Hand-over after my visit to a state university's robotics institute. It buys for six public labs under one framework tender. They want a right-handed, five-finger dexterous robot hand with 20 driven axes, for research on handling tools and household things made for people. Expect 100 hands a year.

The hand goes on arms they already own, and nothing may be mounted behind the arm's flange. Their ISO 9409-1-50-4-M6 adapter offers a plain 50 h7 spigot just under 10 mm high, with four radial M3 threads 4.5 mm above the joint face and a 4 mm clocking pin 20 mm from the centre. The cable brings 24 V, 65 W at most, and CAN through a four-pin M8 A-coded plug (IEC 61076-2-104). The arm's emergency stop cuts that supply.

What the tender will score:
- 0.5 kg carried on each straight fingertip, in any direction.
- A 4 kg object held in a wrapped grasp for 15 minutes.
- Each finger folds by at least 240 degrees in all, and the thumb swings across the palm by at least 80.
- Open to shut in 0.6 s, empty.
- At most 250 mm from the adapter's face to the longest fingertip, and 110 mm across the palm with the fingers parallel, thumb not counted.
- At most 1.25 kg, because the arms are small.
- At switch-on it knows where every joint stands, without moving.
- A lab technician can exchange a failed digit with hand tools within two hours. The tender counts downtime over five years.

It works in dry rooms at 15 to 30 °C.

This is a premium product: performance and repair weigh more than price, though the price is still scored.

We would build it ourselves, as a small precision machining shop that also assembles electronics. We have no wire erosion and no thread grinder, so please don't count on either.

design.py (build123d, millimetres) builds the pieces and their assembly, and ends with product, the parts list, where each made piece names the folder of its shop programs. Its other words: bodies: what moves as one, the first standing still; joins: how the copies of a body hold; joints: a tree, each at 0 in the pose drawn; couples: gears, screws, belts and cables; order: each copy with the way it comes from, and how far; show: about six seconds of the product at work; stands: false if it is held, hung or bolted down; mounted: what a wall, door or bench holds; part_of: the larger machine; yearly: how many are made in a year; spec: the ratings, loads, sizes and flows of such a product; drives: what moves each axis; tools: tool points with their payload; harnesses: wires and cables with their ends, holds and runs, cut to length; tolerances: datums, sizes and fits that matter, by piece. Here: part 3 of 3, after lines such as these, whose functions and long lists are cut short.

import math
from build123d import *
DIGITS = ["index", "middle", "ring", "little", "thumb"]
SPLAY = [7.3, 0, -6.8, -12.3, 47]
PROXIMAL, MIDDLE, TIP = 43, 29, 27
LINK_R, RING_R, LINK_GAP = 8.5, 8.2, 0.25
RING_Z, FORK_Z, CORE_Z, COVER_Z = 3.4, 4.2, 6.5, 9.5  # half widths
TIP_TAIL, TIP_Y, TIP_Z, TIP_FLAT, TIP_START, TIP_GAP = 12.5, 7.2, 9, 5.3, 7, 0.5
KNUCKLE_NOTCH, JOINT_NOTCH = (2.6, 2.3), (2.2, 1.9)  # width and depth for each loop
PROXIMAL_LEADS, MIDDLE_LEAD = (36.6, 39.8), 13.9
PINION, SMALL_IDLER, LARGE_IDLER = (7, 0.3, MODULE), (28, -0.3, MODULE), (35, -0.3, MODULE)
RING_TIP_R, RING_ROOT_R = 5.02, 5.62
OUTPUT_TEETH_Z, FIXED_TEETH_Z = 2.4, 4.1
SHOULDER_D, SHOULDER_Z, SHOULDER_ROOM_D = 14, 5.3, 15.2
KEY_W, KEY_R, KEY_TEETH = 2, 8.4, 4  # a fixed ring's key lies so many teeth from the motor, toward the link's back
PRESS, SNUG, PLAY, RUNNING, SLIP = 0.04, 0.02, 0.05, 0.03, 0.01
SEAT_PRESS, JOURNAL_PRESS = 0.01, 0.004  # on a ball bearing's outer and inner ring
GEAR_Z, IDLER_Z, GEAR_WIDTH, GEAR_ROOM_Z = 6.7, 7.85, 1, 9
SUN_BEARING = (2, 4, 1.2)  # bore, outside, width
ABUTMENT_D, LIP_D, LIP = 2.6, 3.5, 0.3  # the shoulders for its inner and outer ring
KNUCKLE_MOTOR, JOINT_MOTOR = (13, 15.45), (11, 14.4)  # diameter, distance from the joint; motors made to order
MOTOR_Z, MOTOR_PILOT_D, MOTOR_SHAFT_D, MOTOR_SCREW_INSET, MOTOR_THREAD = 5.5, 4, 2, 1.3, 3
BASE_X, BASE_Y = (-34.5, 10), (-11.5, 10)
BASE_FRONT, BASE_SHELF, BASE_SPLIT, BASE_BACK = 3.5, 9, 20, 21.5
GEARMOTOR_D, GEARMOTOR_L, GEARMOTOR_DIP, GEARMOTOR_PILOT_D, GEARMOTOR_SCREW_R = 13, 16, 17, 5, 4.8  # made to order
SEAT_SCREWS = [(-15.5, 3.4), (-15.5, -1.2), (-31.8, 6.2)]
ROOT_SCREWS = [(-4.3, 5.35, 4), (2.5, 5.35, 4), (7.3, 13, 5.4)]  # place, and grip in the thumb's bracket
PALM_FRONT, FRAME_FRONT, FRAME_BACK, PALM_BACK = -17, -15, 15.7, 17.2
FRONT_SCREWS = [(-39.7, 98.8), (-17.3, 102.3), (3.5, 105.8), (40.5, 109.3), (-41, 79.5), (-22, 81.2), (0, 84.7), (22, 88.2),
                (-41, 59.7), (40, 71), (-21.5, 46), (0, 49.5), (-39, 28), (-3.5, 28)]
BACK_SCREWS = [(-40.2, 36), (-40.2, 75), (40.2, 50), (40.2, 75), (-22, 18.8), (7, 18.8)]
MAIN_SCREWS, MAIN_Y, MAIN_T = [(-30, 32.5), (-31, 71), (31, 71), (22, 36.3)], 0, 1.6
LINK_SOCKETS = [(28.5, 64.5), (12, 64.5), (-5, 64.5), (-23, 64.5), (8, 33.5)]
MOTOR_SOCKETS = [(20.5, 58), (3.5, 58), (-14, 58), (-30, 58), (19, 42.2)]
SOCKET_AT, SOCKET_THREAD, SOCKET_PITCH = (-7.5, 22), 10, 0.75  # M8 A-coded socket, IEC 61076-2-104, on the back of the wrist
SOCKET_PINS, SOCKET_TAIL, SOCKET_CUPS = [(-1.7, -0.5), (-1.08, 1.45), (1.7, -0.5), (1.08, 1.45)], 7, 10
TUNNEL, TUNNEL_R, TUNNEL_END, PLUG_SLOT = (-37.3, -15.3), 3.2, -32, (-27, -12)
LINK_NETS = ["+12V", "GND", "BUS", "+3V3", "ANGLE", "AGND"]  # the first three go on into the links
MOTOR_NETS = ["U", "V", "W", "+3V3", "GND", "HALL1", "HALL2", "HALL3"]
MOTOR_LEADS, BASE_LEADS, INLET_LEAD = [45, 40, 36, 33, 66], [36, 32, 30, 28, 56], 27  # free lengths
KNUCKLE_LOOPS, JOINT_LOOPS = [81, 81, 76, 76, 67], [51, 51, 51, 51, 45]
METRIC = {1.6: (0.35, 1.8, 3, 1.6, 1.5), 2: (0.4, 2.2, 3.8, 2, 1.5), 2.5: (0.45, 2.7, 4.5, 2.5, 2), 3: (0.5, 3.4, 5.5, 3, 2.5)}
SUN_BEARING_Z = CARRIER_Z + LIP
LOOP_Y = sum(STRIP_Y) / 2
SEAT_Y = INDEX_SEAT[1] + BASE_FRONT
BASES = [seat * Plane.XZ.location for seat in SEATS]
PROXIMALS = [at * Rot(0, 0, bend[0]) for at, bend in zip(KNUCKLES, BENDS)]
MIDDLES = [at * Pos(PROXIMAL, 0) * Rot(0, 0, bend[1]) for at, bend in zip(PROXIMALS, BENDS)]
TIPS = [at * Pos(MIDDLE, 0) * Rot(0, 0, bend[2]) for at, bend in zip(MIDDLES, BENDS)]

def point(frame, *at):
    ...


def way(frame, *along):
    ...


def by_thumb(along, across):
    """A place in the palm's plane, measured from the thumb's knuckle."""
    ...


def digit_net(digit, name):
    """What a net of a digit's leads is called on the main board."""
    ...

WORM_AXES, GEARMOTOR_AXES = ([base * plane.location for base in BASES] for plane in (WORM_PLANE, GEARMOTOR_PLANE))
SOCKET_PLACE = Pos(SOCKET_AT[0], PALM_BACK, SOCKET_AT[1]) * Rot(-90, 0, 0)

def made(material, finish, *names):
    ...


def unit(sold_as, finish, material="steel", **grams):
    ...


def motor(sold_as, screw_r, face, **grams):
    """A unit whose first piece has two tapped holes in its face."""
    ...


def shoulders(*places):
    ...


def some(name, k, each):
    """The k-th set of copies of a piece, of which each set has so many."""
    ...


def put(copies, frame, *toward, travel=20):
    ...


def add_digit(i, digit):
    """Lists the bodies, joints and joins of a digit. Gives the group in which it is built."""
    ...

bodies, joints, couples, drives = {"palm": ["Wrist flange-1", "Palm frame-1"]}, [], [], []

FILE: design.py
joins = [*[[pin, "Palm frame-1", "press"] for pin in some("Bracket dowel", 0, 2)], *[[pin, "Thumb bracket-1", "press"] for pin in some("Root dowel", 0, 2)],
         ["Foot dowel-1", "Wrist flange-1", "press"], ["Socket insert-1", "Socket shell-1", "press"]]  # the inlet is sold as one unit, with its insert keyed in
groups = [add_digit(i, digit) for i, digit in enumerate(DIGITS)]
groups[4]["steps"] += [{"group": "bracket", "steps": [{"put": ["Thumb bracket-1"]}, put(some("Root dowel", 0, 2), BASES[4], 1, 0, 0)]},
                       put("@bracket", BASES[4], -1, 0, 0), put(some("Root screw", 0, len(ROOT_SCREWS)), BASES[4], -1, 0, 0)]
WORLD = Location()
order = [{"put": ["Wrist flange-1"]}, put(["Socket shell-1", "Socket insert-1"], WORLD, 0, 1, 0, travel=30),
         put("Foot dowel-1", WORLD, 0, 0, 1), put("Palm frame-1", WORLD, 0, 0, 1), put(some("Lug screw", 0, 2), WORLD, 0, -1, 0, travel=30),
         put(some("Foot screw", 0, 2), WORLD, 0, 0, -1, travel=30), put(some("Bracket dowel", 0, 2), WORLD, 0, -1, 0, travel=30)]
for i, digit in reversed(list(enumerate(DIGITS[:4]))):
    order += [groups[i], put(f"@{digit}", WORLD, 0, 1, 0, travel=50), put(some("Seat screw", i, len(SEAT_SCREWS)), WORLD, 0, -1, 0, travel=40)]
order += [put("Front cover-1", WORLD, 0, -1, 0), put(some("Front screw", 0, len(FRONT_SCREWS)), WORLD, 0, -1, 0, travel=30),
          groups[4], put("@thumb", WORLD, 0, -1, 0, travel=30), put("Bracket screw-1", WORLD, 0, -1, 0, travel=40), put(some("Sole screw", 0, 2), WORLD, 0, 1, 0, travel=40),
          put("Main board-1", WORLD, 0, 1, 0, travel=40), put(some("Board screw", 0, len(MAIN_SCREWS)), WORLD, 0, 1, 0, travel=40),
          put("Back cover-1", WORLD, 0, 1, 0), put(some("Back screw", 0, len(BACK_SCREWS)), WORLD, 0, 1, 0, travel=30)]

# Supply and signals
#   24 V, 3 A: from the arm through the M8 inlet (1 supply, 2 CAN high, 3 ground, 4 CAN low) and the inlet lead to the main board's fuse.
#     The arm's emergency stop cuts this supply, and with it every drive. The worms then lock; there are no brakes.
#   12 V, 5 A: a converter on the main board. The servos share it, and their controller keeps the sum under 5 A.
#     A clamp diode beside it takes what the motors feed back when they brake.
#     A digit's links take 0.9 A at rated torque and full speed, 0.65 A stalled at peak torque (39 W for five), and 2 A for a moment.
#     Their 1.25 A fuse guards 3 A contacts, AWG26 wire, and the joint loop's AWG28, which bears 1.6 A.
#     A base gearmotor takes 0.7 A rated and 1.3 A peak, through a 1.5 A fuse, 2 A contacts and AWG28 wire.
#   3.3 V: a converter on the main board for its logic and the base sensors (0.2 A), and one on each link board (0.06 A).
#   Base gearmotors and their Hall sensors: five servos on the main board, by the motor leads. Spread sensors: the same servos, by the base leads.
#     Each stands beside its clocked magnet, in 57 mT radial and 23 mT tangential. Before the lid goes on, its side-shaft trim (BCT 154) and zero
#     are written through four probe pads; the error that remains is measured in a fixture, and kept as a table in its servo.
#   Link motors, each with three angle sensors and a thermistor: soldered to the servos on the proximal and middle boards, which get 12 V and
#     a single-wire bus through the base lead, the angle board, the knuckle loop and the joint loop. Every driver bears 5 A peaks.
#     A three-axis Hall sensor reads which way the field of the output ring's magnet points. That turns one way over the whole range, by 10 degrees
#     (2.5 mT) or more for each turn of the sun, and so picks that turn at power-up; the rotor's field is taken off by its known angle.
#     The sun's sensor refines the joint's angle. The rotor's commutates, and checks the turn: with each it stands 120 or 150 degrees further round.
#   Heat: holding rated torque takes 0.38 A and 0.27 A, or 1.35 W in a proximal link with its board, which warms it by 19 K.
#     Peak torque puts 3.3 W and 2.2 W into its motors, for seconds. The servos cut the current back at 55 C.
COLOURS = {"+12V": "red", "GND": "black", "BUS": "yellow", "+3V3": "orange", "ANGLE": "white", "AGND": "grey",
           "U": "brown", "V": "red", "W": "yellow", "HALL1": "green", "HALL2": "blue", "HALL3": "white"}
INLET_NETS = [("+24V", 1, "brown", 2.7), ("GND", 3, "blue", 2.7), ("CANH", 2, "white", 0.05), ("CANL", 4, "black", 0.05)]
LEAD_Z = CORE_Z + JOINT_NOTCH[1] / 2
DIGIT_AMPS, BASE_AMPS = 1.25, 1.5  # the fuses


def notch(name, i, link, x, size):
    return {"by": f"{name} board cover-{i + 1}", "at": point(link, x, 0.6 - LINK_R, CORE_Z + size[1] / 2), "along": way(link, 0, 1, 0), "after": f"@{DIGITS[i]} {name.lower()} cover"}


def loop(name, after, ends, holds, run, wire, amps):
    """Three sleeved wires across a joint, clamped in a notch on each side. They stand in plated holes, and are soldered from a board's open back."""
    return {"name": name, "after": after, "ends": dict(zip("ab", ends)), "holds": dict(zip(("out", "in"), holds)),
            "runs": [["a", run[0], "out"], {"via": ["out", *run[1:], "in"], "cover": "sleeve"}, ["in", 3.3, "b"]],
            "wires": [[net, f"a.{pin}", f"b.{pin}", (wire if pin < 3 else "AWG30 {} silicone").format(COLOURS[net]), amps if pin < 3 else 0.01]
                      for pin, net in enumerate(LINK_NETS[:3], 1)]}

def digit_leads(i, digit):
    n, base, proximal, middle, thumb = i + 1, BASES[i], PROXIMALS[i], MIDDLES[i], digit == "thumb"
    spread = "thumb opposition" if thumb else f"{digit} spread"
    pads = lambda board, ref, frame, *out: {"board": f"{board} board-{n}", "ref": ref, "out": way(frame, *out)}
    socket = lambda ref: {"board": "Main board-1", "ref": f"J{ref}", "after": "Board screw-1", "keyed": "the leads are cut so that no two can be swapped"}
    tunnel = lambda aside: [[x, y, z] for x, z in [by_thumb(TUNNEL[0], TUNNEL[1] + aside)] for y in (FRAME_FRONT - 3, SEAT_Y + 3)] if thumb else []
    between_plugs = [] if thumb else [[MOTOR_SOCKETS[i][0], FRAME_BACK - 2.5, LINK_SOCKETS[i][1]]]
    outlet = GEARMOTOR_AXES[i] * Rot(0, 0, 215) * Pos(GEARMOTOR_D / 2, 0, -2)
    base_notch = {"by": f"Base housing-{n}", "at": point(base, BASE_X[1] - 1, LOOP_Y, BASE_SPLIT - KNUCKLE_NOTCH[1] / 2), "along": way(base, 1, 0, 0), "after": f"@{spread} lid"}
    knuckle_way = [(17, -16, -3), (22, -13, 3), (25, -16, 9), (35, -22, 9), (39, -16, 8)] if thumb else [(14, -20, -2), (17, -19, 20.5 - KNUCKLE_LOOPS[i] / 2), (26, -19, -3)]
    joint_way = [(41, -14, 10), (45, -20, 16), (51, -20, 16), (56, -14, 10)] if digit == "little" else [(48, -24, LEAD_Z)]
    return [
        {"name": f"{digit} motor lead", "after": f"@{spread} plate",
         "ends": {"main": socket(2 * n + 1), "motor": {"on": f"Gearmotor-{n}", "by": "lead", "at": point(outlet, 0, 0, 0), "out": way(base, -1, 0, 0), "row": way(base, 0, 1, 0), "pitch": 0.85}},
         "runs": [["motor", MOTOR_LEADS[i], *tunnel(1.5), *between_plugs, "main"]],
         "wires": [[digit_net(digit, net), f"main.{pin}", f"motor.{pin}", f"AWG28 {COLOURS[net]} PTFE", BASE_AMPS if pin < 4 else 0.01] for pin, net in enumerate(MOTOR_NETS, 1)]},
        {"name": f"{digit} base lead", "after": f"Angle board-{n}", "ends": {"main": socket(2 * n), "base": pads("Angle", "J1", base, -1, 0, 0)},
         "runs": [["base", BASE_LEADS[i], *tunnel(-1.5), "main"]],
         "wires": [[">".join(dict.fromkeys([digit_net(digit, net), net])), f"main.{pin}", f"base.{pin}",
                    f"AWG{26 if pin < 3 else 28} {COLOURS[net]} PTFE", DIGIT_AMPS if pin < 3 else 0.02] for pin, net in enumerate(LINK_NETS, 1)]},
        loop(f"{digit} knuckle loop", f"Proximal board-{n}", [pads("Angle", "J2", base, 1, 0, 0) | {"after": f"Angle board-{n}"}, pads("Proximal", "J1", proximal, 0, -1, 0)],
             [base_notch, notch("Proximal", i, proximal, PROXIMAL_LEADS[0], KNUCKLE_NOTCH)],
             [3.9, KNUCKLE_LOOPS[i], *[point(proximal, *at) for at in knuckle_way]], "AWG26 {} flex", DIGIT_AMPS),
        loop(f"{digit} joint loop", f"Middle board-{n}", [pads("Proximal", "J2", proximal, 0, -1, 0), pads("Middle", "J1", middle, 0, -1, 0)],
             [notch("Proximal", i, proximal, PROXIMAL_LEADS[1], JOINT_NOTCH), notch("Middle", i, middle, MIDDLE_LEAD, JOINT_NOTCH)],
             [3.3, JOINT_LOOPS[i], *[point(proximal, *at) for at in joint_way]], "AWG28 {} flex", DIGIT_AMPS)]


harnesses = [{"name": "inlet lead", "after": "Board screw-1",
              "ends": {"main": {"board": "Main board-1", "ref": "J1", "fitted_in_place": True},
                       "inlet": {"on": "Socket insert-1", "by": "solder", "after": "Socket insert-1", "at": point(SOCKET_PLACE, 0, 0, -SOCKET_CUPS), "out": [0, -1, 0],
                                 "pins": {str(pin): point(SOCKET_PLACE, *at, -SOCKET_CUPS) for pin, at in enumerate(SOCKET_PINS, 1)}}},
              "runs": [{"via": ["inlet", INLET_LEAD, "main"], "cover": "twisted"}],
              "wires": [[net, f"main.{pin}", f"inlet.{cup}", f"AWG{24 if pin < 3 else 26} {colour} silicone", amps] for pin, (net, cup, colour, amps) in enumerate(INLET_NETS, 1)]},
             *[lead for i, digit in enumerate(DIGITS) for lead in digit_leads(i, digit)]]

FINGERS = DIGITS[:4]
OPEN = {drive["joint"]: 0 for drive in drives}
TOGETHER = {f"{finger} spread": -splay for finger, splay in zip(FINGERS, SPLAY)}
GRASP = {**{f"{finger} {joint}": angle for finger in FINGERS for joint, angle in (("mcp", 55), ("pip", 75), ("dip", 50))},
         "thumb opposition": 35, "thumb mcp": 5, "thumb pip": 28, "thumb dip": 45}
LEAN = {"index spread": -22, "middle spread": -14, "ring spread": -7.5, "little spread": -2.5}
PINCH = {**OPEN, **LEAN, "index mcp": 57, "index pip": 27, "index dip": 38, "thumb opposition": -4, "thumb mcp": 36}

product = {
    "name": "Five-finger dexterous robot hand, 20 axes",
    "yearly": 100,
    "part_of": "robot arm",
    "pieces": {
        **made("aluminium 6061-T6", "aluminium", "Wrist flange"),
        **made("aluminium 6061-T6", "black anodised", "Front cover", "Back cover"),
        **made("aluminium 7075-T6", "aluminium", "Palm frame", "Thumb bracket", "Base housing", "Base lid", "Gear plate", "Side cover", "Proximal core", "Middle core",
               "Proximal gear cover", "Proximal board cover", "Middle gear cover", "Middle board cover"),
        **made("stainless steel 420", "stainless steel", "Knuckle", "Middle ring", "Tip ring", "Fixed ring"),
        **made("alloy steel 42CrMo4", "steel", "Sun", "Planet", "Sun wheel", "Idler pin", "Worm", "Motor gear", "Worm gear"),
        **made("stainless steel 303", "stainless steel", "Stem cap"),
        **made("phosphor bronze", "bronze", "Carrier disc", "Idler pinion", "Small idler", "Large idler", "Worm wheel", "Worm bush"),
        **made("acetal (POM)", "black plastic", "Joint bush"),
        **made("rubber NBR", "black rubber", "Long pad", "Short pad", "Tip pad"),
        **made("PA12", "black plastic", "Tip cap"),
        **made("FR4", "green plastic", "Main board", "Angle board", "Proximal board", "Middle board"),
        **motor(f"brushless motor 13 x 11, 12 V, 4 ohm, 45000 rpm free, 1.2 mN m continuous, 2.4 mN m at 0.94 A for 25% of the time, solder pins, pinion m{PINION[2]} z{PINION[0]}",
                KNUCKLE_MOTOR[0] / 2 - MOTOR_SCREW_INSET, -MOTOR_Z, Knuckle_motor=5.6, Knuckle_rotor=2.1),
        **motor(f"brushless motor 11 x 11, 12 V, 6.8 ohm, 45000 rpm free, 0.75 mN m continuous, 1.5 mN m at 0.59 A for 25% of the time, solder pins, pinion m{PINION[2]} z{PINION[0]}",
                JOINT_MOTOR[0] / 2 - MOTOR_SCREW_INSET, -MOTOR_Z, Joint_motor=4, Joint_rotor=1.5),
        **motor("brushless planetary gear motor 13 x 16, 42:1, 12 V, 0.7 A, 70 mN m at 500 rpm, 900 rpm free, Hall sensors", GEARMOTOR_SCREW_R, 0, Gearmotor=11, Gearmotor_shaft=0.4),
        **unit("ball bearing 672, 2 x 4 x 1.2, radial play MC5", "steel", Sun_bearing_inner=0.02, Sun_bearing_outer=0.04),
        **unit("thrust ball bearing F3-8M, 3 x 8 x 3.5", "steel", Worm_bearing_inner=0.3, Worm_bearing_outer=0.6),
        **unit("sealed flanged ball bearing MF115-2RS, 5 x 11 x 4", "steel", Lid_bearing_inner=0.5, Lid_bearing_outer=1.2),
        **unit("sealed flanged ball bearing MF126-2RS, 6 x 12 x 4", "steel", Stem_bearing_inner=0.6, Stem_bearing_outer=1.3),
        **unit("shim ring 4 x 8 x 0.3, steel, DIN 988, from a set graded in steps of 0.01", "steel", Worm_shim=0.09),
        **unit("self-adhesive microcellular polyurethane foam pad 6 x 0.4", "grey rubber", "foam", Board_cushion=0.01),
        **unit("disc magnet 3 x 0.8, magnetised across, neodymium", "nickel", "neodymium", Sun_magnet=0.04, Rotor_magnet=0.04),
        **unit("ring magnet 9 x 7 x 2, bore with two flats, magnetised across them, neodymium", "nickel", "neodymium", Spread_magnet=0.42),
        **unit("arc magnet R8.2 x R7.3 x 1, 100 degrees, magnetised axially with two poles on each face, neodymium, epoxy coated", "black plastic", "neodymium", Joint_magnet=0.12),
        "Socket shell": {"bought": "M8 A-coded panel inlet, 4 male pins, 30 V, 4 A, screw-in M10 x 0.75", "material": "brass, nickel plated", "finish": "nickel", "grams": 5,
                         "threads": [{"male": True, "d": SOCKET_THREAD, "pitch": SOCKET_PITCH, "from": [0, 0, -SOCKET_TAIL], "to": [0, 0, 0]}]},
        "Socket insert": {"bought": "M8 A-coded panel inlet, 4 male pins, 30 V, 4 A, screw-in M10 x 0.75", "material": "pa66", "finish": "black plastic", "grams": 1.3},
        "Front screw": {"bought": "low-head socket screw M2 x 5, head 3.8 x 1.3", "material": "stainless steel 304", "finish": "stainless steel", "grams": 0.2,
                        "threads": [{"male": True, "d": 2, "pitch": METRIC[2][0], "from": [0, 0, 0], "to": [0, 0, -5]}]},
        **{name: {"bought": "countersunk socket screw M1.6 x 4, head 3", "material": "stainless steel 304", "finish": "stainless steel", "grams": 0.07,
                  "threads": [{"male": True, "d": 1.6, "pitch": METRIC[1.6][0], "from": [0, 0, -0.7], "to": [0, 0, -4]}]} for name in ("Lid screw", "Plate screw")},
        **{name: {"bought": size, "finish": "stainless steel"} for size, names in {
            "ISO4762 M1.6x3": ["Motor screw"], "ISO4762 M1.6x5": ["Tail screw"], "ISO4762 M1.6x6": ["Tip screw", "Side screw"], "ISO4762 M2x5": ["Board screw", "Seat screw"],
            "ISO4762 M2x8": ["Root screw"], "ISO4762 M3x8": ["Lug screw", "Foot screw"], "ISO4762 M3x10": ["Sole screw"], "ISO4762 M3x35": ["Bracket screw"], "ISO10642 M3x6": ["Stem screw"],
            "ISO10642 M2x6": ["Back screw"], "ISO2338 2x5": ["Root dowel", "Bracket dowel"], "ISO2338 3x8": ["Foot dowel"]}.items() for name in names},
        **{name: {"bought": f"precision pan-head screw M1.6 x {length}, head 2.4 x 0.5, JCIS 10-70", "material": "stainless steel 304", "finish": "steel", "grams": grams,
                  "threads": [{"male": True, "d": 1.6, "pitch": METRIC[1.6][0], "from": [0, 0, 0], "to": [0, 0, -length]}]}
           for name, length, grams in (("Proximal screw", 5, 0.08), ("Middle screw", 5, 0.08), ("Angle screw", 3, 0.05))},
    },
    "tolerances": {  # the shoulders that set a hinge's end play, and the sun wheel's press fit
        "Proximal core": shoulders(*[[x, SHOULDER_D / 2, side * SHOULDER_Z] for x in (0, PROXIMAL) for side in (1, -1)]),
        "Middle core": shoulders(*[[MIDDLE, SHOULDER_D / 2, side * SHOULDER_Z] for side in (1, -1)]),
        "Fixed ring": shoulders([KEY_R - KEY_W / 2, 0, SHOULDER_Z], [-RING_TIP_R - 0.1, 0, FIXED_TEETH_Z]),
        "Sun": shoulders(*[[ABUTMENT_D / 2 - SNUG, 0, side * SUN_BEARING_Z] for side in (1, -1)]),
        "Sun wheel": {"features": [{"at": [(SEAT_PRESS - SUN_BEARING[0]) / 2, 0, GEAR_Z], "size": "JS7"}]},
    },
    "bodies": bodies,
    "joins": joins,
    "joints": joints,
    "couples": couples,
    "drives": drives,
    "tools": [{"on": f"Tip pad-{i + 1}", "at": point(at, TIP - 6, TIP_Y, 0), "payload_kg": 0.5} for i, at in enumerate(TIPS)],
    "harnesses": harnesses,
    "order": order,
    "show": [{"move": TOGETHER, "seconds": 0.7}, {"move": GRASP, "seconds": 1.5}, {"move": {**OPEN, **TOGETHER}, "seconds": 1.2},
             {"move": PINCH, "seconds": 1.4}, {"move": OPEN, "seconds": 1.2}],
    "stands": False,
    "mounted": ["Wrist flange-1"],
    "spec": {"grams": 950, "volts": 24, "watts": 65},
}
